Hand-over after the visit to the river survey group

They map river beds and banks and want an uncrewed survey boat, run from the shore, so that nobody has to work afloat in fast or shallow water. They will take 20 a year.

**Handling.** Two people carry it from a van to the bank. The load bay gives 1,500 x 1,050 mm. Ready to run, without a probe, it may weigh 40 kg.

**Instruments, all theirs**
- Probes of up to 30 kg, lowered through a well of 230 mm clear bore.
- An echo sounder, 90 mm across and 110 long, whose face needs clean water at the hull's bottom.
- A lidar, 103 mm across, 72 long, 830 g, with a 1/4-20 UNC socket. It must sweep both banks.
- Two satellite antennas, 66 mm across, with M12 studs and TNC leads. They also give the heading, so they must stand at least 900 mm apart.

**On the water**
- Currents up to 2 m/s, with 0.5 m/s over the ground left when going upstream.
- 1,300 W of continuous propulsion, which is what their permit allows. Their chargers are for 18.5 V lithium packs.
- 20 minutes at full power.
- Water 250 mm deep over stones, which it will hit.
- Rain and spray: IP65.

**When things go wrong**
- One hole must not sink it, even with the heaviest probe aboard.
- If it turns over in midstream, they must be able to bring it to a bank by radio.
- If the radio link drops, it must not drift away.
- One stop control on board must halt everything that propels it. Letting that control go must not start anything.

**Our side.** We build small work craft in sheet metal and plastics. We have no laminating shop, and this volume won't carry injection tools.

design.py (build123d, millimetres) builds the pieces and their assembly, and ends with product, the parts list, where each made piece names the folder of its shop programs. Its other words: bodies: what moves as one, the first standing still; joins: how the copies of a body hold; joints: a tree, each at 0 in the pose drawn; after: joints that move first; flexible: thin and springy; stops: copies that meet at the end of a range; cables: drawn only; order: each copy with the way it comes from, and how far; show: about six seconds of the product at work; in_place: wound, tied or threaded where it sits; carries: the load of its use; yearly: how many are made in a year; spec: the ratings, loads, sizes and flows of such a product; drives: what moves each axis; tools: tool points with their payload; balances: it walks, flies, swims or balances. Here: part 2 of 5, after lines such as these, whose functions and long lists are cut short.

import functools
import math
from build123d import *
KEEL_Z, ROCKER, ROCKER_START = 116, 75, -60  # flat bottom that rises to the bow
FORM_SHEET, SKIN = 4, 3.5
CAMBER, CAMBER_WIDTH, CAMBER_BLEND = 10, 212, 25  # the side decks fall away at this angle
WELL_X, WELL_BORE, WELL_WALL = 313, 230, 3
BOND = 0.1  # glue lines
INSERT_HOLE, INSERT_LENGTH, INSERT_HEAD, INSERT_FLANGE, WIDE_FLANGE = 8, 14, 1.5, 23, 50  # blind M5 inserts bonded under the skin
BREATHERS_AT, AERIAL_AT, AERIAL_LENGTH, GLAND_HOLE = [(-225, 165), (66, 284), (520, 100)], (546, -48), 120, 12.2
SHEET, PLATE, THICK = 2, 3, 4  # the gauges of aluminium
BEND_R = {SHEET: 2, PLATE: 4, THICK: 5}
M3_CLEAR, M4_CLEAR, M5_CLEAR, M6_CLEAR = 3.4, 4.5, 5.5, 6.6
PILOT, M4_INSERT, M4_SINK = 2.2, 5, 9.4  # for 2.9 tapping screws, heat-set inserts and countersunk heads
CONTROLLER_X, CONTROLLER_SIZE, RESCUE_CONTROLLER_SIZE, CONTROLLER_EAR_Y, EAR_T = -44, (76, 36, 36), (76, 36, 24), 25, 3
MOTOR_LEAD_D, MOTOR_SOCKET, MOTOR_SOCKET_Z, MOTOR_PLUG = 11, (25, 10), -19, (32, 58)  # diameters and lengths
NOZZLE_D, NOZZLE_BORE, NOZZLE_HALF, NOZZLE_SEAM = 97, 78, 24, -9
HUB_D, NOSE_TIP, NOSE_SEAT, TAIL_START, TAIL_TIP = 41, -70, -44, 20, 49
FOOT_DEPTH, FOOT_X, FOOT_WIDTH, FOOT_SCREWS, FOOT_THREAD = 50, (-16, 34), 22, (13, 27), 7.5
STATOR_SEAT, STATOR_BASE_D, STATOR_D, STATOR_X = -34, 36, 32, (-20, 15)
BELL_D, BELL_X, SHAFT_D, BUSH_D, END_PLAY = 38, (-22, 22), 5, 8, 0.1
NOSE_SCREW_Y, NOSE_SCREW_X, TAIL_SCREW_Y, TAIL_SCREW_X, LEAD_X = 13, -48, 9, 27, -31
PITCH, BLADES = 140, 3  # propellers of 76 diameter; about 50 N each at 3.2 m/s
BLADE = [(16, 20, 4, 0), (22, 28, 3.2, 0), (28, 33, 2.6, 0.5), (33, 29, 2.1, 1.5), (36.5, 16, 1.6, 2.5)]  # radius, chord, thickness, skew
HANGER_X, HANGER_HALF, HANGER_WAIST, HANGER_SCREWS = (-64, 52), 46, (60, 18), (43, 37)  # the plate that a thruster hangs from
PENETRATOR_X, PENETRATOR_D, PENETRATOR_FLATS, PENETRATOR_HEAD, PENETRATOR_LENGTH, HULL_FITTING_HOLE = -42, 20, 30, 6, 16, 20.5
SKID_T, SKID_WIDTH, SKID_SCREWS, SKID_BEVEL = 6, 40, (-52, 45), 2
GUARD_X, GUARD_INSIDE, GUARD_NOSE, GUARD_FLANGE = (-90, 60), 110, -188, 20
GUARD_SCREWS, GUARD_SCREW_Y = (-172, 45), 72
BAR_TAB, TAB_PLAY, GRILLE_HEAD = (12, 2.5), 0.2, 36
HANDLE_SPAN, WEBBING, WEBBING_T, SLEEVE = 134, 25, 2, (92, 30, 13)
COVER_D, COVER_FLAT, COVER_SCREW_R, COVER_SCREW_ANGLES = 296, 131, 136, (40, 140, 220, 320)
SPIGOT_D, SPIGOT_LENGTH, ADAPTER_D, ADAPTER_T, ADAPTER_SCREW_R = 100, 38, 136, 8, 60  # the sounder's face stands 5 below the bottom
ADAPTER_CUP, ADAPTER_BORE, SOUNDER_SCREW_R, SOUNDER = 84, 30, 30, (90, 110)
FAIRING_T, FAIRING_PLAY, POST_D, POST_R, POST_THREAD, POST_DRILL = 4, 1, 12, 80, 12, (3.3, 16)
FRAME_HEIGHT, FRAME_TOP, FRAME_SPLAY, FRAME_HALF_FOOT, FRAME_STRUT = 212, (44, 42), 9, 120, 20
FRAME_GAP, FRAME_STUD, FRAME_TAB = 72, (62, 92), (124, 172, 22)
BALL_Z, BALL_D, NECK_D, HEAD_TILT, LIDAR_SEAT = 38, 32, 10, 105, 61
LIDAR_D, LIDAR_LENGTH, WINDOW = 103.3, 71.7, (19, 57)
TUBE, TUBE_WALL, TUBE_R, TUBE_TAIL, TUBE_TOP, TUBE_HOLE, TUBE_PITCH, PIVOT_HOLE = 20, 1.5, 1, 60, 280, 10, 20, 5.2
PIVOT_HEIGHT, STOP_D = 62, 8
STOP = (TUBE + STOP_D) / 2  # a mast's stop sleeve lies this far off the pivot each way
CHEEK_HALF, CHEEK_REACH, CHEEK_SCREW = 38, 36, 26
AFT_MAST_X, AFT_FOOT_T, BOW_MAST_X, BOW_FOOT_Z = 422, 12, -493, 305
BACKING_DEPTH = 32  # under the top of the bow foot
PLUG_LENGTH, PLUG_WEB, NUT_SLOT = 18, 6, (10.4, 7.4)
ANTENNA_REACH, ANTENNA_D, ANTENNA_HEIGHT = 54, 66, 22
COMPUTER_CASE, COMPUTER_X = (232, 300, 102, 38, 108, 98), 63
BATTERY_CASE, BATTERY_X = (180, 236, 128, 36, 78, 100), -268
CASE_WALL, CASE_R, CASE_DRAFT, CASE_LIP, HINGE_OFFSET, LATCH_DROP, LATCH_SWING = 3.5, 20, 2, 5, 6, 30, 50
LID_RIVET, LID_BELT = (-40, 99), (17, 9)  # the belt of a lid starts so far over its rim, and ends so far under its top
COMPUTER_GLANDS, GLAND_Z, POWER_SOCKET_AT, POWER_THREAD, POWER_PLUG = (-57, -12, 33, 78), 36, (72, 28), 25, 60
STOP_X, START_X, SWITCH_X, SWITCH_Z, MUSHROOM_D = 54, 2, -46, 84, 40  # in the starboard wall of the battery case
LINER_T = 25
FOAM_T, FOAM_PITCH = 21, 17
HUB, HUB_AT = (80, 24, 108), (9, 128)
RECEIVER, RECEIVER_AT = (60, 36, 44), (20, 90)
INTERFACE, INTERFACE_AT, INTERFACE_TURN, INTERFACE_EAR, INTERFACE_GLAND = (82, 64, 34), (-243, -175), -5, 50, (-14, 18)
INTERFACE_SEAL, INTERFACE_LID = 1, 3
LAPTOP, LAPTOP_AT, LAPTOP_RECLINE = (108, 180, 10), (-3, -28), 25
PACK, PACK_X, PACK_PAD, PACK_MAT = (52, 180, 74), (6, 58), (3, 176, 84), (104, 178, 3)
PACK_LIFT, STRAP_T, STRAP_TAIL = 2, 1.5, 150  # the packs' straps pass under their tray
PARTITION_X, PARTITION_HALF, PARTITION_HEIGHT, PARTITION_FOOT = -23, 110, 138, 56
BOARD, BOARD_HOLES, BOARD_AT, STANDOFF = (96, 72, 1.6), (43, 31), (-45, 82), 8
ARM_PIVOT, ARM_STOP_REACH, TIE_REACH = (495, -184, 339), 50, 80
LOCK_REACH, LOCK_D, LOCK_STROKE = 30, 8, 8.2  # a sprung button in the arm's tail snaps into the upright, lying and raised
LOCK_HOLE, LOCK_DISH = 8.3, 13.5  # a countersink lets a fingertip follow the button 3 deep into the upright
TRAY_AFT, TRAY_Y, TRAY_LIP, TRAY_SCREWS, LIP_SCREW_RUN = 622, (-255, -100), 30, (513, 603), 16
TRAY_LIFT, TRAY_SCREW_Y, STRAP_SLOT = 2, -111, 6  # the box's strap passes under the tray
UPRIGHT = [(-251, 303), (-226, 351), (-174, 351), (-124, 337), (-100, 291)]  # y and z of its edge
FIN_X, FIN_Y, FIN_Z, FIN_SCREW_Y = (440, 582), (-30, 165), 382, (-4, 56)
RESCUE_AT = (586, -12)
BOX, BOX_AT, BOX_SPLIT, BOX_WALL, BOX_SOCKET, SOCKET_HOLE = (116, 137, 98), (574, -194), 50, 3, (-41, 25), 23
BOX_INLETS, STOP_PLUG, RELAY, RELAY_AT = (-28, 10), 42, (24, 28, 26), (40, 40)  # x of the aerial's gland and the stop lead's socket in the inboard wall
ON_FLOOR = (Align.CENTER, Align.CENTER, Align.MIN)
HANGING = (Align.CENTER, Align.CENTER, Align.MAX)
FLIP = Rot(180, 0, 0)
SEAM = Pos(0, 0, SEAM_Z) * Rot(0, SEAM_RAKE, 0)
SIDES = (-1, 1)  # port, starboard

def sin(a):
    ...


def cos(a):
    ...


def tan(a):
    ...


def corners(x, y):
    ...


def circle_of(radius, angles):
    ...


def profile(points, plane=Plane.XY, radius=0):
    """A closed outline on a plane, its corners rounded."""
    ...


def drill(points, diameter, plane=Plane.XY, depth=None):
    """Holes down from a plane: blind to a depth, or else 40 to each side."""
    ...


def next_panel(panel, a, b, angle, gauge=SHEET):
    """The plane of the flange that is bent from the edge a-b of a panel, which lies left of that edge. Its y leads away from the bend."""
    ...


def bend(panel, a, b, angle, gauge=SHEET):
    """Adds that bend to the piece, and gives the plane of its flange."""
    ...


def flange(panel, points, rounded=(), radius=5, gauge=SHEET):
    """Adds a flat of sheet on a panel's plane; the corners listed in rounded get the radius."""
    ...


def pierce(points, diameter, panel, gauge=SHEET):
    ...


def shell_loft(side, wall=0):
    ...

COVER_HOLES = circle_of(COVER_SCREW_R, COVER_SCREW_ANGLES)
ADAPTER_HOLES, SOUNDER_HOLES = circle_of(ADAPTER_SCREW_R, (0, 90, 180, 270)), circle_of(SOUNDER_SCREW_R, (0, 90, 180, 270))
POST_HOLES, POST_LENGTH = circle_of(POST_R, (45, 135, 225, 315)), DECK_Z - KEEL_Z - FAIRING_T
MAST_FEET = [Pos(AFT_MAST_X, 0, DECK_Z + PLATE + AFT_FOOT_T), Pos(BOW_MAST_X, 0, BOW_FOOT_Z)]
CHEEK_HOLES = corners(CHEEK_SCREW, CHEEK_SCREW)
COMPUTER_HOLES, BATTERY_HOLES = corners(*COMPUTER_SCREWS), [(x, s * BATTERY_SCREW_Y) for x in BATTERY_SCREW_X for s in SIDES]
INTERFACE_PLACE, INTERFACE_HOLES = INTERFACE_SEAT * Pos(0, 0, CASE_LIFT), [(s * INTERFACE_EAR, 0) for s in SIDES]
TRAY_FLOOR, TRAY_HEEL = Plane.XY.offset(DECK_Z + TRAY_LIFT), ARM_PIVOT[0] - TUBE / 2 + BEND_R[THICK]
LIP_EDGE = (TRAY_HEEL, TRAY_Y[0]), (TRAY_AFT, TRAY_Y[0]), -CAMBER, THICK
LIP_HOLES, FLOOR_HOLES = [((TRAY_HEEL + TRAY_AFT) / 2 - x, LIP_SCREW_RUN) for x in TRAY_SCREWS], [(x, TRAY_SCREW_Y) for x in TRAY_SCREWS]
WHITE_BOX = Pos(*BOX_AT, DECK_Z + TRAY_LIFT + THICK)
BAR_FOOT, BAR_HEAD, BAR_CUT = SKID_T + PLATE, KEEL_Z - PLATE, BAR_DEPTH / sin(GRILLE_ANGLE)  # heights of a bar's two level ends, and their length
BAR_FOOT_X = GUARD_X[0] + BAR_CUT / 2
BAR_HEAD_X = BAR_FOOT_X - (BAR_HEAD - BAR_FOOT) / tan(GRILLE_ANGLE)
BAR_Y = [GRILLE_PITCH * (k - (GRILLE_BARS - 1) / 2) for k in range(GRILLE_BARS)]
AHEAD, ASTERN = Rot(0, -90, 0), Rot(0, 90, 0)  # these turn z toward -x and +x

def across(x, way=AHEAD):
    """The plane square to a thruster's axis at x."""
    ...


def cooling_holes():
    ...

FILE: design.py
def make_nozzle(lead_side=-1):
    """The lead of a main thruster leaves on the side of its foot."""
    outer, bore, half, hub = NOZZLE_D / 2, NOZZLE_BORE / 2, NOZZLE_HALF, HUB_D / 2
    with BuildPart() as nozzle:
        with BuildSketch():
            with BuildLine():
                Polyline((-half + 2.5, outer), (NOZZLE_SEAM - 0.4, outer), (NOZZLE_SEAM, outer - 0.5), (NOZZLE_SEAM + 0.4, outer), (half - 12, outer),
                         (half, bore + 4), (half, bore + 1.5), (half - 12, bore), (-half + 12, bore))
                TangentArc((-half + 12, bore), (-half + 0.6, outer - 4.2), tangent=(-1, 0))
                ThreePointArc((-half + 0.6, outer - 4.2), (-half + 0.2, outer - 1.5), (-half + 2.5, outer))
            make_face()
        revolve(axis=Axis.X)
        revolve(profile([(NOSE_SEAT, 8), (STATOR_SEAT, 8), (STATOR_SEAT, STATOR_BASE_D / 2 + 0.15), (-half - 0.3, STATOR_BASE_D / 2 + 0.15),
                         (-half + 0.5, STATOR_BASE_D / 2 + 0.9), (-half + 0.5, hub), (NOSE_SEAT, hub)]), Axis.X)
        for angle in (45, 135, 225, 315):
            strut = [(NOSE_SEAT + 1, hub - 1), (-half, hub - 1), (-half + 2, hub + 3), (-half + 11, bore + 2), (-half + 2, outer - 3)]
            extrude(profile(strut, Plane(Rot(angle, 0, 0))), 1.75, both=True)
        foot = [(FOOT_X[0], -FOOT_DEPTH), (FOOT_X[1], -FOOT_DEPTH), (FOOT_X[1], -bore - 2), (FOOT_X[0], -bore - 2)]
        extrude(profile(foot, Plane.XZ), FOOT_WIDTH / 2, both=True)
        drill([(x, 0) for x in FOOT_SCREWS], 4, Plane(Pos(0, 0, -FOOT_DEPTH) * FLIP), FOOT_THREAD)
        drill([(0, s * NOSE_SCREW_Y) for s in SIDES], M3_CLEAR, across(NOSE_SEAT), 11)
        cooling_holes()
        with BuildSketch(Plane.XY.offset(lead_side * hub)):
            with Locations((LEAD_X + 3, 0)):
                SlotOverall(28, MOTOR_LEAD_D + 1)  # way of the motor lead, open astern
        extrude(amount=-lead_side * 4, mode=Mode.SUBTRACT)
    return nozzle.part


def make_rescue_nozzle():
    """Its lead leaves away from the foot."""
    return make_nozzle(1)


def make_nose_cone():
    hub = HUB_D / 2
    with BuildPart() as cone:
        with BuildSketch():
            with BuildLine():
                Polyline((NOSE_TIP, 0), (NOSE_SEAT, 0), (NOSE_SEAT, hub))
                Spline((NOSE_SEAT, hub), (NOSE_SEAT - 16, hub - 5.5), (NOSE_TIP, 0), tangents=[(-1, 0), (0, -1)])
            make_face()
        revolve(axis=Axis.X)
        holes = [(0, s * NOSE_SCREW_Y) for s in SIDES]
        drill(holes, M3_CLEAR, across(NOSE_SEAT))
        drill(holes, 6.2, across(NOSE_SCREW_X, ASTERN), 20)
        cooling_holes()
    return cone.part


@functools.cache
def make_left_propeller():
    """Three blades of even pitch on a hub that slips over the rotor bell and ends in the tail cone."""
    hub = HUB_D / 2
    with BuildPart() as blade:
        for radius, chord, thickness, skew in BLADE:
            angle = math.degrees(math.atan(PITCH / (2 * math.pi * radius)))
            with BuildSketch(Plane((0, 0, radius), x_dir=(sin(angle), cos(angle), 0), z_dir=(0, 0, 1))):
                with Locations((skew, 0)):
                    Ellipse(chord / 2, thickness / 2)
        loft()
    with BuildPart() as propeller:
        with BuildSketch():
            with BuildLine():
                Polyline((TAIL_TIP, 0), (BELL_X[0], 0), (BELL_X[0], hub), (TAIL_START, hub))
                Spline((TAIL_START, hub), (TAIL_TIP - 14, 14), (TAIL_TIP - 2, 4.5), (TAIL_TIP, 0), tangents=[(1, 0), (0, -1)])
            make_face()
        revolve(axis=Axis.X)
        with Locations(*[Rot(k * 360 / BLADES, 0, 0) for k in range(BLADES)]):
            add(blade.part)
        bore = BELL_D / 2 + 0.1
        revolve(profile([(BELL_X[0], 0), (BELL_X[1], 0), (BELL_X[1], bore), (BELL_X[0] + 0.5, bore), (BELL_X[0], bore + 0.5)]), Axis.X, mode=Mode.SUBTRACT)
        holes = [(0, s * TAIL_SCREW_Y) for s in SIDES]
        drill(holes, M3_CLEAR, across(TAIL_SCREW_X))
        drill(holes, 6.2, across(TAIL_SCREW_X), 35)
        cooling_holes()
    return propeller.part


def make_right_propeller():
    with BuildPart() as propeller:
        mirror(make_left_propeller(), Plane.XZ)
    return propeller.part


def make_motor_stator():
    """Potted windings on their base"""
    bore, base, (front, rear) = BUSH_D / 2, STATOR_BASE_D / 2, STATOR_X
    with BuildPart() as stator:
        revolve(profile([(STATOR_SEAT, bore), (STATOR_SEAT, base - 0.5), (STATOR_SEAT + 0.5, base), (front - 3, base), (front - 3, 7), (front, 7),
                         (front, STATOR_D / 2), (rear, STATOR_D / 2), (rear, bore)]), Axis.X)
        drill([(0, s * NOSE_SCREW_Y) for s in SIDES], 3, across(STATOR_SEAT), 9)
        cooling_holes()
    return stator.part


def make_motor_rotor():
    """Coated magnets in a bell, on a stainless shaft"""
    inside, wall, tip = STATOR_D / 2 + 0.5, STATOR_X[1] + 1 + END_PLAY, NOSE_SEAT + 2
    with BuildPart() as rotor:
        revolve(profile([(tip, 0), (tip, SHAFT_D / 2 - 0.5), (tip + 0.5, SHAFT_D / 2), (wall, SHAFT_D / 2), (wall, inside), (BELL_X[0], inside),
                         (BELL_X[0], BELL_D / 2), (BELL_X[1], BELL_D / 2), (BELL_X[1], 0)]), Axis.X)
        drill([(0, s * TAIL_SCREW_Y) for s in SIDES], 3, across(BELL_X[1], ASTERN), 7)
        cooling_holes()
    return rotor.part


def make_motor_bush():
    bore = SHAFT_D / 2 + 0.03
    with BuildPart() as bush:
        revolve(profile([(bore, -8), (BUSH_D / 2 - 0.4, -8), (BUSH_D / 2, -7.5), (BUSH_D / 2, 0), (5.5, 0), (5.5, 1), (bore, 1)], Plane.XZ))
    return bush.part


def make_ring(bore, outside, height):
    with BuildPart() as ring:
        Cylinder(outside / 2, height, align=ON_FLOOR)
        drill([(0, 0)], bore)
    return ring.part


# ---- Hangers and guards of the main drives


def hanger_blank():
    (fore, aft), (length, half) = HANGER_X, HANGER_WAIST
    with BuildPart() as hanger:
        with BuildSketch():
            with Locations(((fore + aft) / 2, 0)):
                Rectangle(aft - fore, 2 * HANGER_HALF)
            with Locations(*[(2, s * HANGER_HALF) for s in SIDES]):
                Rectangle(length, 2 * (HANGER_HALF - half), mode=Mode.SUBTRACT)
        extrude(amount=-THICK)
        fillet(hanger.edges().filter_by(Axis.Z), 8)
        with BuildSketch():
            with Locations((PENETRATOR_X, 0)):
                RegularPolygon(PENETRATOR_FLATS / 2 + TAB_PLAY, 6, major_radius=False, rotation=30)
        extrude(amount=-THICK, mode=Mode.SUBTRACT)
        drill(corners(*HANGER_SCREWS), M5_CLEAR + 0.5)
    return hanger.part


def make_thruster_hanger():
    """The thruster hangs from it on the hull, clear of the guard. Its hexagon holds the penetrator while the nut is tightened inside."""
    with BuildPart() as hanger:
        add(hanger_blank())
        with Locations(*[(x, 0) for x in FOOT_SCREWS]):
            CounterSinkHole(M4_CLEAR / 2, M4_SINK / 2, counter_sink_angle=90)
    return hanger.part


def bar_slots(x, plane):
    with BuildSketch(plane) as sketch:
        with Locations(*[(x, y) for y in BAR_Y]):
            Rectangle(BAR_TAB[0] + 2 * TAB_PLAY, SHEET + 2 * TAB_PLAY)
    return sketch.sketch


def make_stone_guard():
    """A hat section round the thruster. It touches only the hull, under the girders, and so takes a grounding past the thruster."""
    floor, (fore, aft), side = Plane.XY.offset(SKID_T), GUARD_X, GUARD_INSIDE / 2 - BEND_R[PLATE]
    height, middle = KEEL_Z - SKID_T - 2 * (PLATE + BEND_R[PLATE]), (fore + aft) / 2
    with BuildPart() as guard:
        flange(floor, [(fore, -side), (aft, -side), (aft, side), (fore, side)], gauge=PLATE)
        pierce([(x, 0) for x in SKID_SCREWS], M4_CLEAR, floor, PLATE)
        extrude(bar_slots(BAR_FOOT_X, floor), PLATE, mode=Mode.SUBTRACT)
        for s in SIDES:
            wall = bend(floor, *[(aft, s * side), (fore, s * side)][::s], 90, PLATE)
            outline = [(aft, 0), (aft, height), (GUARD_NOSE, height), (GUARD_NOSE, height - 10), (fore, 8), (fore, 0)]
            flange(wall, [(s * (x - middle), z) for x, z in outline], gauge=PLATE)
            with BuildSketch(wall):
                for row, nose in enumerate((-86, -114, -142)):
                    for start, end in ((nose, -30), (-18, 46)):
                        with Locations((s * ((start + end) / 2 - middle), 24 + 23 * row)):
                            SlotOverall(end - start, 15)
            extrude(amount=PLATE, mode=Mode.SUBTRACT)
            ends = sorted([(s * (x - middle), height) for x in (aft, GUARD_NOSE)], reverse=True)
            lip, reach = bend(wall, *ends, -90, PLATE), (aft - GUARD_NOSE) / 2
            flange(lip, [(-reach, 0), (reach, 0), (reach, GUARD_FLANGE), (-reach, GUARD_FLANGE)], (2, 3), gauge=PLATE)
            pierce([tuple(lip.to_local_coords(Vector(x, s * GUARD_SCREW_Y, KEEL_Z)))[:2] for x in GUARD_SCREWS], M5_CLEAR + 0.5, lip, PLATE)
    return guard.part


def make_grille_bar():
    """One bar bears the boat's weight on a stone. Its upper tab is plug welded in the head, and its lower one stands in the guard's floor."""
    half, tab, reach = BAR_CUT / 2, BAR_TAB[0] / 2, BAR_TAB[1]
    end = [(-half, 0), (-tab, 0), (-tab, -reach), (tab, -reach), (tab, 0), (half, 0)]
    with BuildPart() as bar:
        flange(Plane.XY, [(BAR_FOOT_X + x, BAR_FOOT + z) for x, z in end] + [(BAR_HEAD_X - x, BAR_HEAD - z) for x, z in end])
    return bar.part


def make_grille():
    """The head that ties the bars; its ends are screwed to the hull under the girders."""
    panel = Plane.XY.offset(BAR_HEAD)
    with BuildPart() as grille:
        with BuildSketch(panel):
            with Locations((BAR_HEAD_X, 0)):
                RectangleRounded(GRILLE_HEAD, 2 * GUARD_SCREW_Y + GUARD_FLANGE, 10)
        extrude(amount=PLATE)
        extrude(bar_slots(BAR_HEAD_X, panel), PLATE, mode=Mode.SUBTRACT)
        pierce([(BAR_HEAD_X, s * GUARD_SCREW_Y) for s in SIDES], M5_CLEAR + 0.5, panel, PLATE)
    return grille.part


def make_skid():
    fore, aft = GUARD_X
    with BuildPart() as skid:
        extrude(profile([(fore, SKID_T), (fore, SKID_BEVEL), (fore + SKID_BEVEL, 0), (aft, 0), (aft, SKID_T)], Plane.XZ), SKID_WIDTH / 2, both=True)
        with Locations(*[Pos(x, 0, 0) * FLIP for x in SKID_SCREWS]):
            CounterSinkHole(M4_CLEAR / 2, M4_SINK / 2, counter_sink_angle=90)
    return skid.part


# ---- Well cover, probe and lidar frame

AFT_FOOT_STUDS = [(AFT_MAST_X - WELL_X + x, y) for x, y in CHEEK_HOLES]
FRAME_PANEL = Plane.XY.offset(FRAME_HEIGHT - SHEET)
LEG_LENGTH = (FRAME_HEIGHT - 4 * SHEET) / cos(FRAME_SPLAY)
LEG_FLARE = math.degrees(math.atan((FRAME_HALF_FOOT - FRAME_TOP[1]) / LEG_LENGTH))
TAB_BEND = math.degrees(math.acos(sin(FRAME_SPLAY) * math.sin(math.atan(tan(LEG_FLARE) / cos(FRAME_SPLAY)))))
TAB_HOLES = [(-12, 13), (12, 13)]


def leg_edge(end):
    return (end * FRAME_TOP[0], -end * FRAME_TOP[1]), (end * FRAME_TOP[0], end * FRAME_TOP[1]), FRAME_SPLAY - 90


def tab_edge(side):
    a, b = [(side * (FRAME_TOP[1] + run * sin(LEG_FLARE)), run * cos(LEG_FLARE)) for run in FRAME_TAB[:2]][::side]
    return a, b, -TAB_BEND


FRAME_TABS = [next_panel(next_panel(FRAME_PANEL, *leg_edge(end)), *tab_edge(-end * side)) for side in SIDES for end in SIDES]
SIDE_POINTS = [tab.location * Pos(*p, SHEET) for tab in FRAME_TABS for p in TAB_HOLES]
SIDE_PANEL = Plane(sum((p.position for p in SIDE_POINTS[:4]), Vector()) / 4, x_dir=(1, 0, 0), z_dir=FRAME_TABS[0].z_dir)


def make_well_cover():
    with BuildPart() as cover:
        Cylinder(COVER_D / 2, PLATE, align=ON_FLOOR)
        split(bisect_by=Plane.YZ.offset(-COVER_FLAT))  # clears the computer case
        drill([(0, 0)], SPIGOT_D + 0.4)
        drill(COVER_HOLES, M5_CLEAR + 0.5)
        drill(ADAPTER_HOLES, 6.4)  # clinch nuts M5
        drill(corners(*FRAME_STUD) + POST_HOLES, 4)  # clinch studs M4
        drill(AFT_FOOT_STUDS, 5)  # clinch studs M5
    return cover.part


def make_probe_adapter():
    """Hangs the probe in the well of 230; each kind of probe has its own"""
    spigot, rim, cup, floor = SPIGOT_D / 2, ADAPTER_D / 2, ADAPTER_CUP / 2, ADAPTER_T - SPIGOT_LENGTH
    with BuildPart() as adapter:
        revolve(profile([(ADAPTER_BORE / 2, -SPIGOT_LENGTH), (spigot - 1, -SPIGOT_LENGTH), (spigot, 1 - SPIGOT_LENGTH), (spigot, 0), (rim, 0), (rim, ADAPTER_T - 1),
                         (rim - 1, ADAPTER_T), (cup + 1, ADAPTER_T), (cup, ADAPTER_T - 1), (cup, floor), (ADAPTER_BORE / 2, floor)], Plane.XZ))
        drill(ADAPTER_HOLES + SOUNDER_HOLES, M5_CLEAR)
    return adapter.part


def make_sounder():
    with BuildPart() as sounder:
        Cylinder(SOUNDER[0] / 2, SOUNDER[1], align=HANGING)
        fillet(sounder.edges().sort_by(Axis.Z)[0], 6)
        Cylinder(8, 14, align=ON_FLOOR)
        drill(SOUNDER_HOLES, 5, depth=12)
    return sounder.part


def make_well_fairing():
    """Shuts the well round the sounder, flush with the bottom, so that the water runs on unbroken over its face"""
    with BuildPart() as fairing:
        add(make_ring(SOUNDER[0] + 2 * FAIRING_PLAY, WELL_BORE - 4 * FAIRING_PLAY, FAIRING_T))
        drill(POST_HOLES, M4_CLEAR)
    return fairing.part


POST_ENDS = [Pos(0, 0, POST_LENGTH), FLIP]


def make_fairing_post():
    """Hangs the fairing from the cover; both ends are tapped M4"""
    with BuildPart() as post:
        Cylinder(POST_D / 2, POST_LENGTH, align=ON_FLOOR)
        for end in POST_ENDS:
            drill([(0, 0)], POST_DRILL[0], Plane(end), POST_DRILL[1])
            drill([(0, 0)], 4, Plane(end), POST_THREAD)
    return post.part


def make_lidar_frame():
    """One sheet: the top, two splayed legs with feet, and tabs for the side plates."""
    (half, width), foot = FRAME_TOP, FRAME_HALF_FOOT
    inner = [(FRAME_GAP, LEG_LENGTH), (FRAME_GAP, LEG_LENGTH - 18), (width + (LEG_LENGTH - 30) * tan(LEG_FLARE) - FRAME_STRUT, LEG_LENGTH - 30), (width + 14 * tan(LEG_FLARE) - FRAME_STRUT, 14)]
    outline = [(width, 0), (foot, LEG_LENGTH), *inner]
    heel = half + LEG_LENGTH * sin(FRAME_SPLAY)
    with BuildPart() as frame:
        flange(FRAME_PANEL, [(-half, -width), (half, -width), (half, width), (-half, width)])
        pierce([(0, 0)], 10, FRAME_PANEL)  # 3/8-16 UNC screw of the ball head
        pierce(corners(32, 32), M4_CLEAR, FRAME_PANEL)
        for end in SIDES:
            leg = bend(FRAME_PANEL, *leg_edge(end))
            flange(leg, outline + [(-y, run) for y, run in reversed(outline)], (3, 4, 5, 6, 7, 8))
            for side in SIDES:
                tab, reach = bend(leg, *tab_edge(side)), (FRAME_TAB[1] - FRAME_TAB[0]) / 2
                flange(tab, [(-reach, 0), (reach, 0), (reach, FRAME_TAB[2]), (-reach, FRAME_TAB[2])], (2, 3))
                pierce(TAB_HOLES, 5.4, tab)  # clinch nuts M4
                sole, reach = bend(leg, *sorted([(side * foot, LEG_LENGTH), (side * FRAME_GAP, LEG_LENGTH)], reverse=True), -90 - FRAME_SPLAY), (foot - FRAME_GAP) / 2
                flange(sole, [(-reach, 0), (reach, 0), (reach, 26), (-reach, 26)], (2, 3))
                pierce([(side * (FRAME_STUD[1] - FRAME_GAP - reach), heel - FRAME_STUD[0])], M5_CLEAR, sole)
    return frame.part


def make_frame_side():
    holes = [tuple(SIDE_PANEL.to_local_coords(p.position))[:2] for p in SIDE_POINTS[:4]]
    top, low = (max(x for x, z in holes if way * z > 0) + 13 for way in (1, -1))
    with BuildPart() as side:
        flange(Plane.XY, [(-low - 2, -25), (low + 2, -25), (top - 2, 25), (2 - top, 25)], (0, 1, 2, 3), 2)
        drill(holes, M4_CLEAR + 0.5)
    return side.part


def make_head_body():
    """Photographic ball head: a shell in two halves on a base disc, its cap, and the locking lever on its screw; the foot is tapped 3/8-16 UNC."""
    lever, seam, cap = (0, 12), 0.6, (15, BALL_Z + 25)
    with BuildPart() as head:
        with BuildSketch(Plane.XZ) as outline:
            with BuildLine():
                Polyline((0, BALL_Z + 27), (0, 0), (25, 0), (25, 2), (26, 2), (26, 9), (24, 11), (24, 15), (26.5, 19), (26.5, BALL_Z + 4))
                TangentArc((26.5, BALL_Z + 4), cap, tangent=(0, 1))
                Line(cap, (0, BALL_Z + 27))
            make_face()
            with Locations(cap):
                Circle(seam, mode=Mode.SUBTRACT)
        revolve()
        for s in SIDES:
            with BuildSketch(Plane(Rot(90, 0, 0) * Rot(0, 90 * s, 0))):
                with Locations((0, 19)):
                    Rectangle(30, BALL_Z + 5, align=(Align.MIN, Align.MIN))
                add(outline.sketch_local.moved(Pos(-seam, 0)), mode=Mode.SUBTRACT)
            extrude(amount=seam / 2, both=True, mode=Mode.SUBTRACT)
        with Locations(Pos(0, -20, lever[1]) * Rot(90, 0, 0)):
            Cylinder(8, 18, align=ON_FLOOR)
        with BuildSketch(Plane.XZ.offset(30)):
            SlotArc(Edge.make_line(lever, (-21, 39)), 13)
        extrude(amount=7)
        drill([lever], 9, Plane.XZ.offset(38), 2.5)
        with Locations(Plane.XZ.offset(35.5).location * Pos(*lever)):
            Cylinder(3.5, 2, align=ON_FLOOR)
            drill([(0, 0)], 3, Plane.XY.offset(2), 2)
        with Locations((0, 0, BALL_Z)):
            Sphere(BALL_D / 2 + 0.02, mode=Mode.SUBTRACT)
            with Locations(Rot(0, -90, 0), Rot(0, HEAD_TILT - 90, 0)):
                Cylinder(NECK_D / 2 + 0.05, 40, align=ON_FLOOR, mode=Mode.SUBTRACT)
        swing = [(-50 * cos(a), BALL_Z + 50 * sin(a)) for a in (0, 35, 70, HEAD_TILT)]
        extrude(profile([(0, BALL_Z), *swing], Plane.XZ), NECK_D / 2 + 0.1, both=True, mode=Mode.SUBTRACT)
        drill([(0, 0)], 9.525, Plane(FLIP), 12)
    return head.part


def make_head_ball():
    """Ball, neck, clamp wheel and quick plate, with the lidar's stud of 1/4-20 UNC."""
    with BuildPart() as ball:
        with Locations((0, 0, 34)):
            Cylinder(24, 16, align=ON_FLOOR)
        fillet(ball.edges().filter_by(GeomType.CIRCLE), 3)
        drill(circle_of(29, range(0, 360, 45)), 14, Plane.XY.offset(42))
        Sphere(BALL_D / 2)
        Cylinder(NECK_D / 2, 36, align=ON_FLOOR)
        with BuildSketch(Plane.XY.offset(50)):
            RectangleRounded(50, 42, 4)
        extrude(amount=LIDAR_SEAT - 50)
        with Locations((0, 0, LIDAR_SEAT)):
            Cylinder(3.175, 6, align=ON_FLOOR)
    return ball.part


def make_lidar_base():
    with BuildPart() as base:
        revolve(profile([(0, 0), (LIDAR_D / 2 - 2, 0), (LIDAR_D / 2, 2), (LIDAR_D / 2, WINDOW[0]), (16, WINDOW[0]), (16, WINDOW[0] + 12), (4, WINDOW[0] + 12),
                         (4, WINDOW[1] - 4), (0, WINDOW[1] - 4)], Plane.XZ))  # motor stator and spindle inside
        with Locations(Pos(-LIDAR_D / 2 + 2, 0, 8) * Rot(0, -90, 0)):
            Cylinder(5.5, 12, align=ON_FLOOR)
        drill([(0, 0)], 6.35, Plane(FLIP), 8)
    return base.part


def make_lidar_window():
    return make_ring(LIDAR_D - 8, LIDAR_D - 2, WINDOW[1] - WINDOW[0])


def make_lidar_cap():
    with BuildPart() as cap:
        Cylinder(LIDAR_D / 2, LIDAR_LENGTH - WINDOW[1], align=ON_FLOOR)
        fillet(cap.edges().sort_by(Axis.Z)[-1], 4)
    return cap.part


LENSES = [Pos(36, s * 15, 20) * ASTERN for s in SIDES]


def make_lidar_rotor():
    """The turning head with the barrels of its two lenses"""
    with BuildPart() as rotor:
        revolve(profile([(16.5, 0.5), (42, 0.5), (42, 5), (30, 5), (30, 35), (4.03, 35), (4.03, 12.1), (16.5, 12.1)], Plane.XZ))
        with Locations(*LENSES):
            Cylinder(12, 18, align=HANGING)
    return rotor.part


def make_lidar_lens():
    with BuildPart() as lens:
        with BuildSketch(Plane.XZ):
            with BuildLine():
                Polyline((0, 3.5), (0, 0), (10.5, 0), (10.5, 1))
                TangentArc((0, 3.5), (10.5, 1), tangent=(1, 0))
            make_face()
        revolve()
    return lens.part


# ---- Masts

TUBE_HOLES = range(TUBE_PITCH - TUBE_TAIL, TUBE_TOP, TUBE_PITCH)


def make_perforated_tube():
    with BuildPart() as tube:
        with BuildSketch(Plane.XY.offset(-TUBE_TAIL)):
            RectangleRounded(TUBE, TUBE, TUBE_R)
            Rectangle(TUBE - 2 * TUBE_WALL, TUBE - 2 * TUBE_WALL, mode=Mode.SUBTRACT)
        extrude(amount=TUBE_TAIL + TUBE_TOP)
        drill([(0, z) for z in TUBE_HOLES], TUBE_HOLE, Plane.XZ)
        drill([(0, 0)], PIVOT_HOLE, Plane.YZ)
        drill([(0, -LOCK_REACH)], TUBE_HOLE, Plane.YZ)  # seat of the rescue arm's lock
    return tube.part


def make_mast_cheek():
    heel, pivot = TUBE / 2 + PLATE + BEND_R[PLATE], PIVOT_HEIGHT - PLATE - BEND_R[PLATE]
    side = [(CHEEK_HALF, 0), (CHEEK_HALF, 8), (23, pivot - 25), (23, pivot - 4), (10, pivot + 11)]
    with BuildPart() as cheek:
        flange(Plane.XY, [(heel, -CHEEK_HALF), (CHEEK_REACH, -CHEEK_HALF), (CHEEK_REACH, CHEEK_HALF), (heel, CHEEK_HALF)], (1, 2), 8, PLATE)
        pierce([(CHEEK_SCREW, s * CHEEK_SCREW) for s in SIDES], M5_CLEAR + 0.5, Plane.XY, PLATE)
        upright = bend(Plane.XY, (heel, CHEEK_HALF), (heel, -CHEEK_HALF), 90, PLATE)
        flange(upright, side + [(-y, z) for y, z in reversed(side)], (2, 3, 4, 5, 6, 7), 8, PLATE)
        pierce([(0, pivot)], PIVOT_HOLE + 0.1, upright, PLATE)
        pierce([(s * STOP, pivot - STOP) for s in SIDES], M5_CLEAR, upright, PLATE)  # the play sets the mast plumb
    return cheek.part

def make_aft_mast_foot():
    with BuildPart() as foot:
        with BuildSketch():
            RectangleRounded(2 * CHEEK_REACH, 2 * CHEEK_HALF + 4, 12)
        extrude(amount=-AFT_FOOT_T)
        drill(CHEEK_HOLES, M5_CLEAR + 0.5)
    return foot.part


def make_bow_mast_foot():
    """Level on top; its underside has the shape of the foredeck."""
    with BuildPart() as foot:
        with BuildSketch():
            with Locations((-9, 0)):
                RectangleRounded(2 * CHEEK_REACH + 24, 2 * CHEEK_HALF + 8, 10)
        extrude(amount=-25)
        add(shell_loft(1).moved(MAST_FEET[1].inverse() * Pos(0, 0, 0.02) * SEAM), mode=Mode.SUBTRACT)
        drill(CHEEK_HOLES, M5_CLEAR + 0.5)
    return foot.part


def make_foot_backing():
    """A wedge bonded under the foredeck; the heads of the bow mast's inserts bear on its underside"""
    with BuildPart() as backing:
        with BuildSketch(Plane.XY.offset(-BACKING_DEPTH)):
            RectangleRounded(2 * CHEEK_REACH + 8, 2 * CHEEK_HALF + 8, 10)
        extrude(amount=BACKING_DEPTH)
        add(shell_loft(1, SKIN).moved(MAST_FEET[1].inverse() * Pos(0, 0, -BOND) * SEAM), mode=Mode.INTERSECT)
        drill(CHEEK_HOLES, INSERT_HOLE + BOND)
    return backing.part


def make_mast_plug():
    """Its lock nut slides in from the side, and the tube shuts it in."""
    side, (flats, height) = TUBE - 2 * TUBE_WALL - 0.2, NUT_SLOT
    with BuildPart() as plug:
        with BuildSketch():
            RectangleRounded(side, side, 1.5)
        extrude(amount=-PLUG_LENGTH)
        chamfer(plug.edges().group_by(Axis.Z)[0], 0.8)
        with BuildSketch(Plane.XY.offset(-PLUG_WEB)):
            RegularPolygon(flats / 2, 6, major_radius=False)
            Rectangle(side, flats, align=(Align.MIN, Align.CENTER))
        extrude(amount=-height, mode=Mode.SUBTRACT)
        drill([(0, 0)], M6_CLEAR)
    return plug.part


def make_antenna_plate():
    with BuildPart() as plate:
        with BuildSketch():
            with Locations((ANTENNA_REACH / 2 - 2, 0)):
                SlotCenterToCenter(ANTENNA_REACH + 4, 30)
        extrude(amount=PLATE)
        drill([(0, 0)], M6_CLEAR)
        drill([(ANTENNA_REACH, 0)], 12.4)
    return plate.part


def make_antenna():
    """Its stud is M12 x 1 and ends in a TNC socket."""
    with BuildPart() as antenna:
        with Locations((0, 0, 2)):
            Cone(ANTENNA_D / 2, ANTENNA_D / 2 - 1.5, ANTENNA_HEIGHT - 2, align=ON_FLOOR)
        fillet(antenna.edges().sort_by(Axis.Z)[-1], 8)
        revolve(profile([(0, -18), (5.55, -18), (5.55, -10.5), (6, -10.5), (6, 0), (ANTENNA_D / 2 - 3, 0), (ANTENNA_D / 2 - 2, 2), (0, 2)], Plane.XZ))
    return antenna.part


def make_antenna_plug():
    with BuildPart() as plug:
        revolve(profile([(5.55, -11.5), (7.5, -11.5), (7.5, -22), (6, -23), (6, -28), (0, -28), (0, -18), (5.55, -18)], Plane.XZ))
    return plug.part


def make_plug_boot():
    with BuildPart() as boot:
        revolve(profile([(0, -28), (5.5, -28), (5.5, -40), (3.8, -66), (0, -66)], Plane.XZ))
    return boot.part


# ---- Rescue drive, stowed across the deck

FIN_PANEL = Plane.XY.offset(FIN_Z)
RESCUE_HOLES = [(RESCUE_AT[0] - x, RESCUE_AT[1]) for x in FOOT_SCREWS]
FIN_HOLES = [(ARM_PIVOT[0], y) for y in FIN_SCREW_Y]
ARM_STOPS = [(ARM_STOP_REACH, -STOP), (STOP, -ARM_STOP_REACH)]  # y and z from the pivot: the arm lies on the first, and its tail meets the second
LOCK_HOLES = [Pos(ARM_PIVOT[0] - TUBE / 2 - THICK, ARM_PIVOT[1] - y, ARM_PIVOT[2] - z) * AHEAD for y, z in ((LOCK_REACH, 0), (0, LOCK_REACH))]
STRAP_X = 1 - BOX[0] / 2  # where the box's strap passes down through the tray


def bent_tray():
    """Its port lip follows the camber of the deck; the upright carries the arm's pivot and stops."""
    (near, far), heel, aft = TRAY_Y, TRAY_HEEL, TRAY_AFT
    half, edge = (aft - heel) / 2, [(heel, far), (heel, UPRIGHT[0][0])]
    with BuildPart() as tray:
        flange(TRAY_FLOOR, [(heel, near), (aft, near), (aft, far), (heel, far)], (2,), 5, THICK)
        pierce(FLOOR_HOLES, M5_CLEAR + 0.5, TRAY_FLOOR, THICK)
        with BuildSketch(TRAY_FLOOR):
            with Locations((BOX_AT[0] + STRAP_X - STRAP_SLOT / 2, BOX_AT[1])):
                SlotCenterToCenter(WEBBING + 1, STRAP_SLOT, rotation=90)
        extrude(amount=THICK, mode=Mode.SUBTRACT)
        lip = bend(TRAY_FLOOR, *LIP_EDGE)
        flange(lip, [(-half, 0), (half, 0), (half, TRAY_LIP), (-half, TRAY_LIP)], (2, 3), 4, THICK)
        pierce(LIP_HOLES + [(-9, LIP_SCREW_RUN)], M5_CLEAR + 0.5, lip, THICK)
        with BuildSketch(lip):
            with Locations((15, TRAY_LIP / 2)):
                SlotOverall(30, 10)
        extrude(amount=THICK, mode=Mode.SUBTRACT)
        rim = bend(lip, (half - 8, TRAY_LIP), (8 - half, TRAY_LIP), 90 + CAMBER, THICK)
        flange(rim, [(8 - half, 0), (half - 8, 0), (half - 18, 12), (18 - half, 12)], (2, 3), 4, THICK)
        upright = bend(TRAY_FLOOR, *edge, 90, THICK)

        def local(y, z):
            return tuple(upright.to_local_coords(Vector(heel, y, z)))[:2]

        _, y, z = ARM_PIVOT
        flange(upright, [local(UPRIGHT[0][0], upright.origin.Z), *[local(*p) for p in UPRIGHT], local(far, upright.origin.Z)], (1, 2, 3, 4, 5), 8, THICK)
        pierce([local(y, z)], PIVOT_HOLE + 0.1, upright, THICK)
        pierce([local(y + dy, z + dz) for dy, dz in ARM_STOPS], M5_CLEAR, upright, THICK)
        pierce([local(BOX_AT[1] + BOX_SOCKET[0], WHITE_BOX.position.Z + BOX_SOCKET[1])], SOCKET_HOLE, upright, THICK)
    return tray.part


def make_rescue_tray():
    with BuildPart() as tray:
        add(bent_tray())
        with Locations(*LOCK_HOLES):
            CounterSinkHole(LOCK_HOLE / 2, LOCK_DISH / 2, 2 * THICK, 90)
    return tray.part


def make_arm_cheek():
    """The arm is clamped between this plate and the tray's upright"""
    with BuildPart() as cheek:
        with BuildSketch():
            add(profile([(0, 0), *reversed(ARM_STOPS)]))
            offset(amount=TUBE / 2)
        extrude(amount=PLATE)
        drill([(0, 0)], PIVOT_HOLE + 0.1)
        drill(ARM_STOPS, M5_CLEAR)
    return cheek.part


def make_lock_sleeve():
    """Lies across the arm's tail, and holds the button and its spring"""
    with BuildPart() as sleeve:
        with Locations((0, 0, -0.2)):
            Cylinder(TUBE_HOLE / 2 - 0.05, TUBE - 0.4, align=HANGING)
        drill([(0, 0)], LOCK_D + 0.1, depth=TUBE - 1.5)
    return sleeve.part


def make_lock_button():
    """Its shank fills the upright; pressed down into the dish, only the top of its dome is left in the hole, whose edge leads it out"""
    with BuildPart() as button:
        with Locations((0, 0, THICK)):
            Cylinder(LOCK_D / 2, THICK + LOCK_D, align=HANGING)
            Sphere(LOCK_D / 2)
    return button.part


def make_cable_tie():
    """Goes through a hole of the arm, and round the motor's lead."""
    half, bite = TUBE / 2, 0.2 - TUBE_HOLE / 2
    with BuildPart() as tie:
        with BuildSketch():
            inside = profile([(bite, -half), (bite, half), (-half, half), (-half - 7.2, 0), (-half - 7.2, -6), (-half - 4, -half)])
            add(inside)
            offset(amount=1)
            add(inside, mode=Mode.SUBTRACT)
        extrude(amount=1.25, both=True)
    return tie.part


def make_fin_block():
    """Two spigots locate it in the holes of the arm, and back the clamp plate."""
    seat = Plane.XY.offset(ARM_PIVOT[2] + TUBE / 2)
    with BuildPart() as block:
        with BuildSketch(seat):
            with Locations((ARM_PIVOT[0] + 7, FIN_Y[0] + 2)):
                RectangleRounded(46, 98, 2, align=(Align.CENTER, Align.MIN))
        extrude(amount=FIN_Z - seat.origin.Z)
        with BuildSketch(seat):
            with Locations(*FIN_HOLES):
                Circle(TUBE_HOLE / 2 - 0.25)
        extrude(amount=-TUBE)
        chamfer(block.edges().group_by(Axis.Z)[0], 0.4)
        drill(FIN_HOLES, M6_CLEAR, FIN_PANEL, 60)
        with Locations(*[(*p, FIN_Z) for p in FIN_HOLES]):
            Cylinder(4.6, 19, align=HANGING, mode=Mode.SUBTRACT)
            with Locations((0, 0, -19)):
                Cone(3, 4.6, 3, align=HANGING, mode=Mode.SUBTRACT)  # prints without support
    return block.part


def make_clamp_plate():
    """Bridges the holes of the arm under the fin's screws"""
    with BuildPart() as plate:
        with BuildSketch():
            with Locations((ARM_PIVOT[0], sum(FIN_SCREW_Y) / 2)):
                RectangleRounded(TUBE, FIN_SCREW_Y[1] - FIN_SCREW_Y[0] + TUBE, 4)
        extrude(amount=PLATE)
        drill(FIN_HOLES, M6_CLEAR)
    return plate.part


def make_rescue_fin():
    (fore, aft), (near, far) = FIN_X, FIN_Y
    with BuildPart() as fin:
        flange(FIN_PANEL, [(fore, near), (aft, near), (aft, far), (fore, far)], (0, 1, 2, 3), 4)
        lip = bend(FIN_PANEL, (fore + 12, near), (aft - 24, near), -90)
        reach = (aft - fore - 36) / 2
        flange(lip, [(-reach, 0), (reach, 0), (reach - 8, 11), (8 - reach, 11)], (2, 3), 4)
        pierce(RESCUE_HOLES, M4_CLEAR, FIN_PANEL)
        pierce(FIN_HOLES, 8.7, FIN_PANEL)  # clinch standoffs M6
        with BuildSketch(FIN_PANEL):
            with Locations((aft - 10, far - 80)):
                SlotOverall(10, 5)
        extrude(amount=SHEET, mode=Mode.SUBTRACT)
        pierce([(aft - 49, far - 6)], M4_CLEAR, FIN_PANEL)
    return fin.part


def make_fin_strap():
    """Shields the nozzle's rim where it stands out from under the fin."""
    panel, y = FIN_PANEL.offset(SHEET), RESCUE_AT[1]
    fore, aft = RESCUE_HOLES[1][0] - 12, RESCUE_AT[0] + NOZZLE_HALF + 4
    with BuildPart() as strap:
        flange(panel, [(fore, y - 15), (aft, y - 15), (aft, y + 15), (fore, y + 15)], (0, 3), 3)
        flange(bend(panel, (aft, y - 15), (aft, y + 15), -50), [(-15, 0), (15, 0), (15, 12), (-15, 12)], (2, 3), 3)
        pierce(RESCUE_HOLES, M4_CLEAR, panel)
    return strap.part


def make_box_base():
    length, width, _ = BOX
    with BuildPart() as base:
        with BuildSketch():
            RectangleRounded(length - 4, width - 4, 10)
        extrude(amount=BOX_SPLIT)
        with BuildSketch(Plane.XY.offset(BOX_SPLIT - 4)):
            RectangleRounded(length, width, 12)
        extrude(amount=4)
        with Locations(*corners(length / 2 - 9, width / 2 - 9)):
            Cylinder(8, BOX_SPLIT - 4, align=ON_FLOOR)
        with BuildSketch(Plane.XY.offset(BOX_WALL)):
            RectangleRounded(length - 4 - 2 * BOX_WALL, width - 4 - 2 * BOX_WALL, 8)
        extrude(amount=BOX_SPLIT, mode=Mode.SUBTRACT)
        drill([BOX_SOCKET], 16.2, Plane.YZ.offset(10 - length / 2), 12)
        drill([(x, BOX_SOCKET[1]) for x in BOX_INLETS], GLAND_HOLE, Plane.XZ.offset(10 - width / 2), 12)
    return base.part


def make_box_lid():
    length, width, height = BOX
    with BuildPart() as room:
        with BuildSketch(Plane.XY.offset(BOX_SPLIT)):
            RectangleRounded(length - 4 - 2 * BOX_WALL, width - 4 - 2 * BOX_WALL, 8)
        extrude(amount=height - BOX_SPLIT - BOX_WALL - 1)
        chamfer(room.edges().group_by(Axis.Z)[-1], 7.5)
    with BuildPart() as lid:
        with BuildSketch(Plane.XY.offset(BOX_SPLIT)):
            RectangleRounded(length, width, 12)
        extrude(amount=height - BOX_SPLIT)
        chamfer(lid.edges().group_by(Axis.Z)[-1], 6)
        for x, y in corners(1, 1):
            split(bisect_by=Plane((x * (length / 2 - 10), y * (width / 2 - 10), height), z_dir=(x, y, 0.7)), keep=Keep.BOTTOM)  # facets of the corners
        add(room.part, mode=Mode.SUBTRACT)
        with Locations((-17, -width / 2, height - 14), (17, -width / 2, height - 14), (-16, width / 2, height - 8), (16, width / 2, height - 8)):
            Box(6, 9, 16)  # lugs of latch and hinge
        with Locations(*[(s * 36, -width / 2, height - 22) for s in SIDES]):
            Box(4, 4, 22)  # ribs
        with Locations(*[Pos(s * 20, -width / 2 - 2.5, height - 12) * ASTERN for s in SIDES]):
            Cylinder(1.8, 5)  # ends of the latch's pin
    return lid.part


def make_box_latch():
    y, top = -BOX[1] / 2, BOX[2] - 7
    with BuildPart() as latch:
        extrude(profile([(y, top), (y - 5, top), (y - 5, BOX_SPLIT - 8), (y - 9, 22), (y - 6, 21), (y - 1, BOX_SPLIT - 9), (y + 2, BOX_SPLIT - 7), (y + 2, BOX_SPLIT - 4), (y, BOX_SPLIT - 4)], Plane.YZ), 13.5, both=True)
    return latch.part


def make_box_strap():
    """Goes round the box and under the tray; it holds the box down and its lid shut."""
    length, _, height = BOX
    side = [(length / 2 - 2, 0), (length / 2, BOX_SPLIT - 4), (length / 2, height - 6), (length / 2 - 6, height)]
    with BuildPart() as strap:
        with BuildSketch(Plane.XZ):
            inside = profile([(TRAY_AFT - BOX_AT[0], -THICK), *side, *[(-x, z) for x, z in side[:0:-1]], (STRAP_X, 0), (STRAP_X, -THICK)])
            add(inside)
            offset(amount=1.5)
            add(inside, mode=Mode.SUBTRACT)
        extrude(amount=WEBBING / 2, both=True)
        with Locations((-20, 0, height + 1.5)):
            Box(56, WEBBING, 1.5, align=ON_FLOOR)  # sewn end
        with Locations((24, 0, height + 1.5)):
            Box(8, WEBBING, 6, align=ON_FLOOR)
        with Locations((38, 0, height + 1.5)):
            Box(8, WEBBING, 6, align=ON_FLOOR)
    return strap.part


def make_strap_buckle():
    with BuildPart() as buckle:
        with BuildSketch(Plane.XY.offset(BOX[2] + 1.5)):
            with Locations((34, 0)):
                RectangleRounded(40, WEBBING + 8, 6)
            with Locations((24, 0), (38, 0)):
                Rectangle(8, WEBBING, mode=Mode.SUBTRACT)
        extrude(amount=4.5)
    return buckle.part


def make_box_socket():
    with BuildPart() as socket:
        revolve(profile([(0, -10), (8, -10), (8, 0), (10.5, 0), (10.5, 12), (8.5, 13), (8.5, 30), (10, 30), (10, 40), (7, 44), (0, 44)], Plane.XZ))
    return socket.part


def make_stop_connector():
    """Plug and socket of the stop lead; pulled apart, they stop the rescue drive too"""
    return make_stepped([(12, -10, 0), (17, 0, 4), (15, 4, 30), (11, 30, STOP_PLUG)])


# ---- Cases. The hinge lies toward -x and the latches toward +x; a lid's origin is that of its base when shut.


def rim_x(case):
    """The outer face of the lip, at hinge and latches."""
    return case[0] / 2 + case[2] * tan(CASE_DRAFT) + CASE_LIP


def hinge(case):
    return Pos(-rim_x(case) - HINGE_OFFSET, 0, case[2])


def latch_pivots(case):
    return [Pos(rim_x(case) + 5, s * case[4], case[2] - LATCH_DROP) for s in SIDES]


def case_outline(case, z, grow):
    """The outside of the wall at the rim, grown, at the height z."""
    grow += case[2] * tan(CASE_DRAFT)
    with BuildSketch(Plane.XY.offset(z)) as sketch:
        RectangleRounded(case[0] + 2 * grow, case[1] + 2 * grow, CASE_R + grow)
    return sketch.sketch


def on_wall(case, turn, along, z):
    """A place on the outside of a wall; turn 0 is the latch side."""
    return Rot(0, 0, turn) * Pos(case[turn // 90 % 2] / 2 + z * tan(CASE_DRAFT), along, z) * Rot(0, 90 + CASE_DRAFT, 0)


def rib(points, y, width):
    extrude(profile(points, Plane.XZ.offset(-y)), width / 2, both=True)


def pin_ends(x, z, y):
    """The sunk ends of a pin that runs from -y to y."""
    for s in SIDES:
        drill([(0, 0)], 5, Plane((x, s * y, z), z_dir=(0, s, 0)), 2)


def knuckles(case, way):
    """The hinge of a base (way -1) or lid (1), with the ribs that stop the lid."""
    x, z, stop = hinge(case).position.X, case[2], case[5] / 2
    pitch = (case[1] - 50) / 9
    for k in range(-4 + (way > 0), 5, 2):
        with Locations(Pos(x, k * pitch, z) * Rot(90, 0, 0)):
            Cylinder(5.5, pitch - 0.6)
        rib([(x, z), (x + HINGE_OFFSET + 1, z + way * 0.2), (x + HINGE_OFFSET + 1, z + way * 9), (x, z + way * 5.5)], k * pitch, pitch - 0.6)
    for y in (-case[1] / 2 + 22, case[1] / 2 - 22):
        root = x + HINGE_OFFSET + CASE_LIP + 2.5
        rib([(root, z + way * 7), (x - 7 / tan(stop), z + way * 7), (x - 9, z + way * 9 * tan(stop)), (x - 9, z + way * 18), (root, z + way * 26)], y, 5)
    with Locations(Pos(x, 0, z) * Rot(90, 0, 0)):
        Cylinder(2.05 if way > 0 else 2, 9 * pitch - 0.6, mode=Mode.SUBTRACT if way > 0 else Mode.ADD)
    if way < 0:
        pin_ends(x, z, 4.5 * pitch - 0.3)


def make_case_base(case, lugs, screws, openings):
    height, lip, shrink = case[2], rim_x(case), -case[2] * tan(CASE_DRAFT)
    with BuildPart() as base:
        loft([case_outline(case, 0, shrink), case_outline(case, height, 0)])
        fillet(base.edges().group_by(Axis.Z)[0], 4)
        extrude(case_outline(case, height - 14, CASE_LIP), 14)
        knuckles(case, -1)
        for s in SIDES:
            for y in (case[4] - 18, case[4] + 18):
                rib([(lip - 12, height), (lip + 11, height), (lip + 11, height - 46), (lip - 9, height - 66), (lip - 12, height - 66)], s * y, 5)
            for y in lugs:
                rib([(lip - 8, height - 8), (lip + 18, height - 10), (lip + 26, height - 16), (lip + 26, height - 28), (lip + 18, height - 34), (lip - 8, height - 38)], s * y, 4.5)
            rib([(12 - lip, height - 20), (-lip - 4, height - 20), (-lip - 2, 30), (12 - lip, 12)], s * (case[1] / 2 - 22), 5)  # it stands on these, handle up
        pin_ends(lip + 17, height - 22, lugs[-1] + 2.25)
        with Locations(*[pivot * Rot(90, 0, 0) for pivot in latch_pivots(case)]):
            Cylinder(2, 32)
        loft([case_outline(case, CASE_WALL, shrink - CASE_WALL + CASE_WALL * tan(CASE_DRAFT)), case_outline(case, height, -CASE_WALL)], mode=Mode.SUBTRACT)
        drill(screws, M5_CLEAR + 0.5)
        for place, diameter in openings:
            drill([(0, 0)], diameter + 0.2, Plane(place).offset(1), 6)
    return base.part


def make_case_lid(case, guard, holes=(), rivets=(), aerials=()):
    """guard: how far the ribs beside the latches stand out, at the rim, half way up and at the top."""
    z, height, lip = case[2], case[3], rim_x(case)
    with BuildPart() as lid:
        loft([case_outline(case, z, 0), case_outline(case, z + height, -2)])
        fillet(lid.edges().group_by(Axis.Z)[-1], 8)
        extrude(case_outline(case, z, CASE_LIP), 9)
        extrude(case_outline(case, z + LID_BELT[0], 1.5), height - sum(LID_BELT))
        knuckles(case, 1)
        for y in (case[4] - 18, case[4] + 18):
            for s in SIDES:
                rib([(lip - 14, z), (lip + guard[0], z), (lip + guard[1], z + 22), (lip + guard[2], z + height), (lip - 14, z + height)], s * y, 5)
        loft([case_outline(case, z, -CASE_WALL), case_outline(case, z + height - CASE_WALL, -CASE_WALL - 2)], mode=Mode.SUBTRACT)
        add(make_case_seal(case), mode=Mode.SUBTRACT)
        if holes:
            drill(holes, M5_CLEAR, Plane.XY.offset(z + height), 5)
            drill(rivets, 4, Plane.XY.offset(z + height), 2)
            drill(aerials, GLAND_HOLE, Plane.XY.offset(z + height), 5)
    return lid.part


def make_case_seal(case):
    with BuildPart() as seal:
        extrude(case_outline(case, case[2] - 0.4, 1.5), 3)
        extrude(case_outline(case, case[2] - 0.4, -1), 3, mode=Mode.SUBTRACT)
    return seal.part


def make_case_handle(case):
    x, z, half = rim_x(case) + 17, case[2] - 22, 41.75
    with BuildPart() as handle:
        with BuildSketch(Plane.YZ.offset(x)):
            with Locations((0, z + 6)):
                RectangleRounded(2 * half, 60, 6, align=(Align.CENTER, Align.MAX))
            with Locations((0, z + 12)):
                RectangleRounded(2 * half - 20, 50, 5, align=(Align.CENTER, Align.MAX), mode=Mode.SUBTRACT)
        extrude(amount=6, both=True)
    return handle.part


def make_case_latch():
    """Its origin is its pivot. The hook goes over the lid's lip, and the tail meets the wall when it is open."""
    tail, hook = 11.8, LATCH_DROP + 9
    with BuildPart() as latch:
        extrude(profile([(-4.5, -tail), (4.5, -tail), (5.5, 8), (4.5, hook + 2), (0, hook + 7), (-9, hook + 5), (-9, hook), (-4.9, hook), (-4.9, 8)], Plane.XZ), 15.2, both=True)
        drill([(0, 0)], 4.1, Plane.XZ)
    return latch.part


def make_lid_foam():
    """The convoluted sheet that lines the computer case's lid."""
    top = COMPUTER_CASE[2] + COMPUTER_CASE[3] - CASE_WALL
    with BuildPart() as bump:
        with BuildSketch(Plane.XZ):
            with BuildLine():
                Spline((0, -13), (5.5, -9), (11.5, 0), tangents=[(1, 0), (1, 0.8)])
                Polyline((11.5, 0), (0, 0), (0, -13))
            make_face()
        revolve()
    with BuildPart() as foam:
        extrude(case_outline(COMPUTER_CASE, top, -CASE_WALL - 2.2), -FOAM_T)
        with Locations(*[(i * FOAM_PITCH, j * FOAM_PITCH, top - FOAM_T) for i in range(-6, 7) for j in range(-8, 9) if (i + j) % 2]):
            add(bump.part)
    return foam.part


SERVICE_GLANDS = [on_wall(COMPUTER_CASE, 180, y, GLAND_Z + 8) for y in (-30, 20)]  # supply and inertial unit
PORT_GLANDS = [on_wall(COMPUTER_CASE, 270, x, GLAND_Z) for x in COMPUTER_GLANDS]
POWER_SOCKETS = [on_wall(BATTERY_CASE, 180, s * POWER_SOCKET_AT[0], POWER_SOCKET_AT[1]) for s in SIDES]
BATTERY_GLANDS = [on_wall(BATTERY_CASE, 180, 30, GLAND_Z + 2), on_wall(BATTERY_CASE, 270, SWITCH_X - 10, GLAND_Z + 8)]  # supply lead and stop lead
WALL_BUTTONS = [on_wall(BATTERY_CASE, 270, x, SWITCH_Z) for x in (STOP_X, SWITCH_X, START_X)]  # open to a palm from the side
IMU_ON_LID = Pos(0, 0, BATTERY_CASE[2] + BATTERY_CASE[3]) * Rot(0, 0, 180)


def make_computer_case():
    return make_case_base(COMPUTER_CASE, (44, 51, 58), COMPUTER_HOLES, [(p, 16) for p in PORT_GLANDS] + [(p, 12) for p in SERVICE_GLANDS])


def make_battery_case():
    return make_case_base(BATTERY_CASE, (44,), BATTERY_HOLES, [(p, POWER_THREAD) for p in POWER_SOCKETS] + [(p, 12) for p in BATTERY_GLANDS] + [(p, 16) for p in WALL_BUTTONS])


def make_case_liner():
    """Foam that fills the floor, with a pocket for each unit and a notch at each gland; the laptop lies on it"""
    with BuildPart() as liner:
        with BuildSketch():
            length, width = (side - 2 * CASE_WALL for side in COMPUTER_CASE[:2])
            RectangleRounded(length, width, CASE_R)
            with Locations(*[(x, -width / 2) for x in COMPUTER_GLANDS]):
                RectangleRounded(26, 46, 4, mode=Mode.SUBTRACT)
            with Locations(*[(-length / 2, gland.position.Y) for gland in SERVICE_GLANDS]):
                RectangleRounded(24, 24, 4, mode=Mode.SUBTRACT)
            with Locations(RECEIVER_AT):
                Rectangle(RECEIVER[0] - 1, RECEIVER[1] - 1, mode=Mode.SUBTRACT)
            with Locations((HUB_AT[0], HUB_AT[1] + 10)):
                Rectangle(HUB[0] - 1, HUB[1] + 20, mode=Mode.SUBTRACT)
            with Locations(*[(1.3 * x, 1.2 * y) for x, y in COMPUTER_HOLES]):
                Rectangle(72, 66, mode=Mode.SUBTRACT)
        extrude(amount=LINER_T)
    return liner.part


def make_unit(size, radius=3):
    """A bought unit in a plain housing."""
    with BuildPart() as unit:
        with BuildSketch():
            RectangleRounded(size[0], size[1], radius)
        extrude(amount=size[2])
        chamfer(unit.edges().group_by(Axis.Z)[-1], 1)
    return unit.part


def make_serial_hub():
    length, width, height = HUB
    with BuildPart() as hub:
        add(make_unit(HUB))
        with BuildSketch(Plane.XY.offset(height - 8)):
            Rectangle(length + 2, width + 2)
            RectangleRounded(length - 1.2, width - 1.2, 2.4, mode=Mode.SUBTRACT)
        extrude(amount=0.8, mode=Mode.SUBTRACT)  # seam of the end cap
        with Locations((0, 0, height)):
            Box(4, width, 2, mode=Mode.SUBTRACT)
        drill([(length / 2 - 10, z) for z in (36, 70)], 3.5, Plane.XZ.offset(width / 2), 2)
    return hub.part


INTERFACE_SCREWS = corners(INTERFACE[0] / 2 - 6, INTERFACE[1] / 2 - 6)


def interface_rim(z):
    with BuildSketch(Plane.XY.offset(z)) as sketch:
        RectangleRounded(*INTERFACE[:2], 7)
        RectangleRounded(INTERFACE[0] - 5, INTERFACE[1] - 5, 5, mode=Mode.SUBTRACT)
        with Locations(*INTERFACE_SCREWS):
            Circle(5)
    return sketch.sketch


def make_interface_box():
    length, width, height = INTERFACE
    with BuildPart() as box:
        with BuildSketch():
            RectangleRounded(length, width, 7)
        extrude(amount=8)
        extrude(interface_rim(8), height - 8)
        with BuildSketch():
            SlotCenterToCenter(2 * INTERFACE_EAR, 15)
        extrude(amount=EAR_T)
        with Locations(*[Pos(s * length / 2, *INTERFACE_GLAND) * Rot(0, 90 * s, 0) for s in SIDES]):
            Cylinder(5.5, 9, align=ON_FLOOR)
        drill(INTERFACE_HOLES, M5_CLEAR + 0.5)
        drill(INTERFACE_SCREWS, 3, Plane.XY.offset(height), 8)
    return box.part


def make_interface_seal():
    with BuildPart() as seal:
        extrude(interface_rim(0), 0.625 * INTERFACE_SEAL, both=True)
        drill(INTERFACE_SCREWS, M3_CLEAR)
    return seal.part


def make_interface_board():
    """With its terminal strip, network socket and fuse."""
    with BuildPart() as board:
        Box(INTERFACE[0] - 24, INTERFACE[1] - 8, 1.6, align=ON_FLOOR)
        for place, size in (((-8, 0), (8, 36, 12)), ((19, 10), (18, 16, 14)), ((16, -14), (16, 6, 10))):
            with Locations(place):
                Box(*size, align=ON_FLOOR)
    return board.part


def make_interface_lid():
    with BuildPart() as lid:
        with BuildSketch():
            RectangleRounded(*INTERFACE[:2], 7)
        extrude(amount=INTERFACE_LID)
        drill(INTERFACE_SCREWS, M3_CLEAR)
    return lid.part


def make_serial_plug():
    with BuildPart() as plug:
        extrude(profile([(0, -16), (14, -16), (30, -7), (40, -4), (40, 4), (30, 7), (14, 16), (0, 16)], Plane.XZ, 1), 7, both=True)
    return plug.part


def make_laptop():
    """Its origin lies under its hinge."""
    depth, width, height = LAPTOP
    with BuildPart() as laptop:
        with BuildSketch():
            RectangleRounded(depth, width, 5, align=(Align.MIN, Align.CENTER))
        extrude(amount=height)
        with Locations((depth / 2 + 8, 0, height)):
            with GridLocations(14, 14, 6, 12):
                Box(11.5, 11.5, 1.2, align=ON_FLOOR)
        with BuildSketch(Plane(LAPTOP_SCREEN)):
            with Locations((3, 0)):
                RectangleRounded(depth + 3, width, 5, align=(Align.MAX, Align.CENTER))
        extrude(amount=-6)
    return laptop.part


LAPTOP_SCREEN = Pos(0, 0, LAPTOP[2]) * Rot(0, LAPTOP_RECLINE, 0)


def make_laptop_screen():
    with BuildPart() as screen:
        with Locations((-LAPTOP[0] / 2 - 3, 0)):
            Box(LAPTOP[0] - 18, LAPTOP[1] - 20, 0.5, align=ON_FLOOR)
    return screen.part


# ---- Inside the battery case

PARTITION_FLOOR, MAT_Z = Plane.XY.offset(CASE_WALL), CASE_WALL + PACK_LIFT + SHEET
PACK_Z = MAT_Z + PACK_MAT[2]
PARTITION_EDGE = (PARTITION_X - 2 * SHEET, -PARTITION_HALF), (PARTITION_X - 2 * SHEET, PARTITION_HALF), 90
PARTITION_FACE = Plane((PARTITION_X, 0, 0), x_dir=(0, -1, 0), z_dir=(-1, 0, 0))  # x runs to starboard, y up
BOARD_POINTS = [(-BOARD_AT[0] + x, BOARD_AT[1] + y) for x, y in corners(*BOARD_HOLES)]
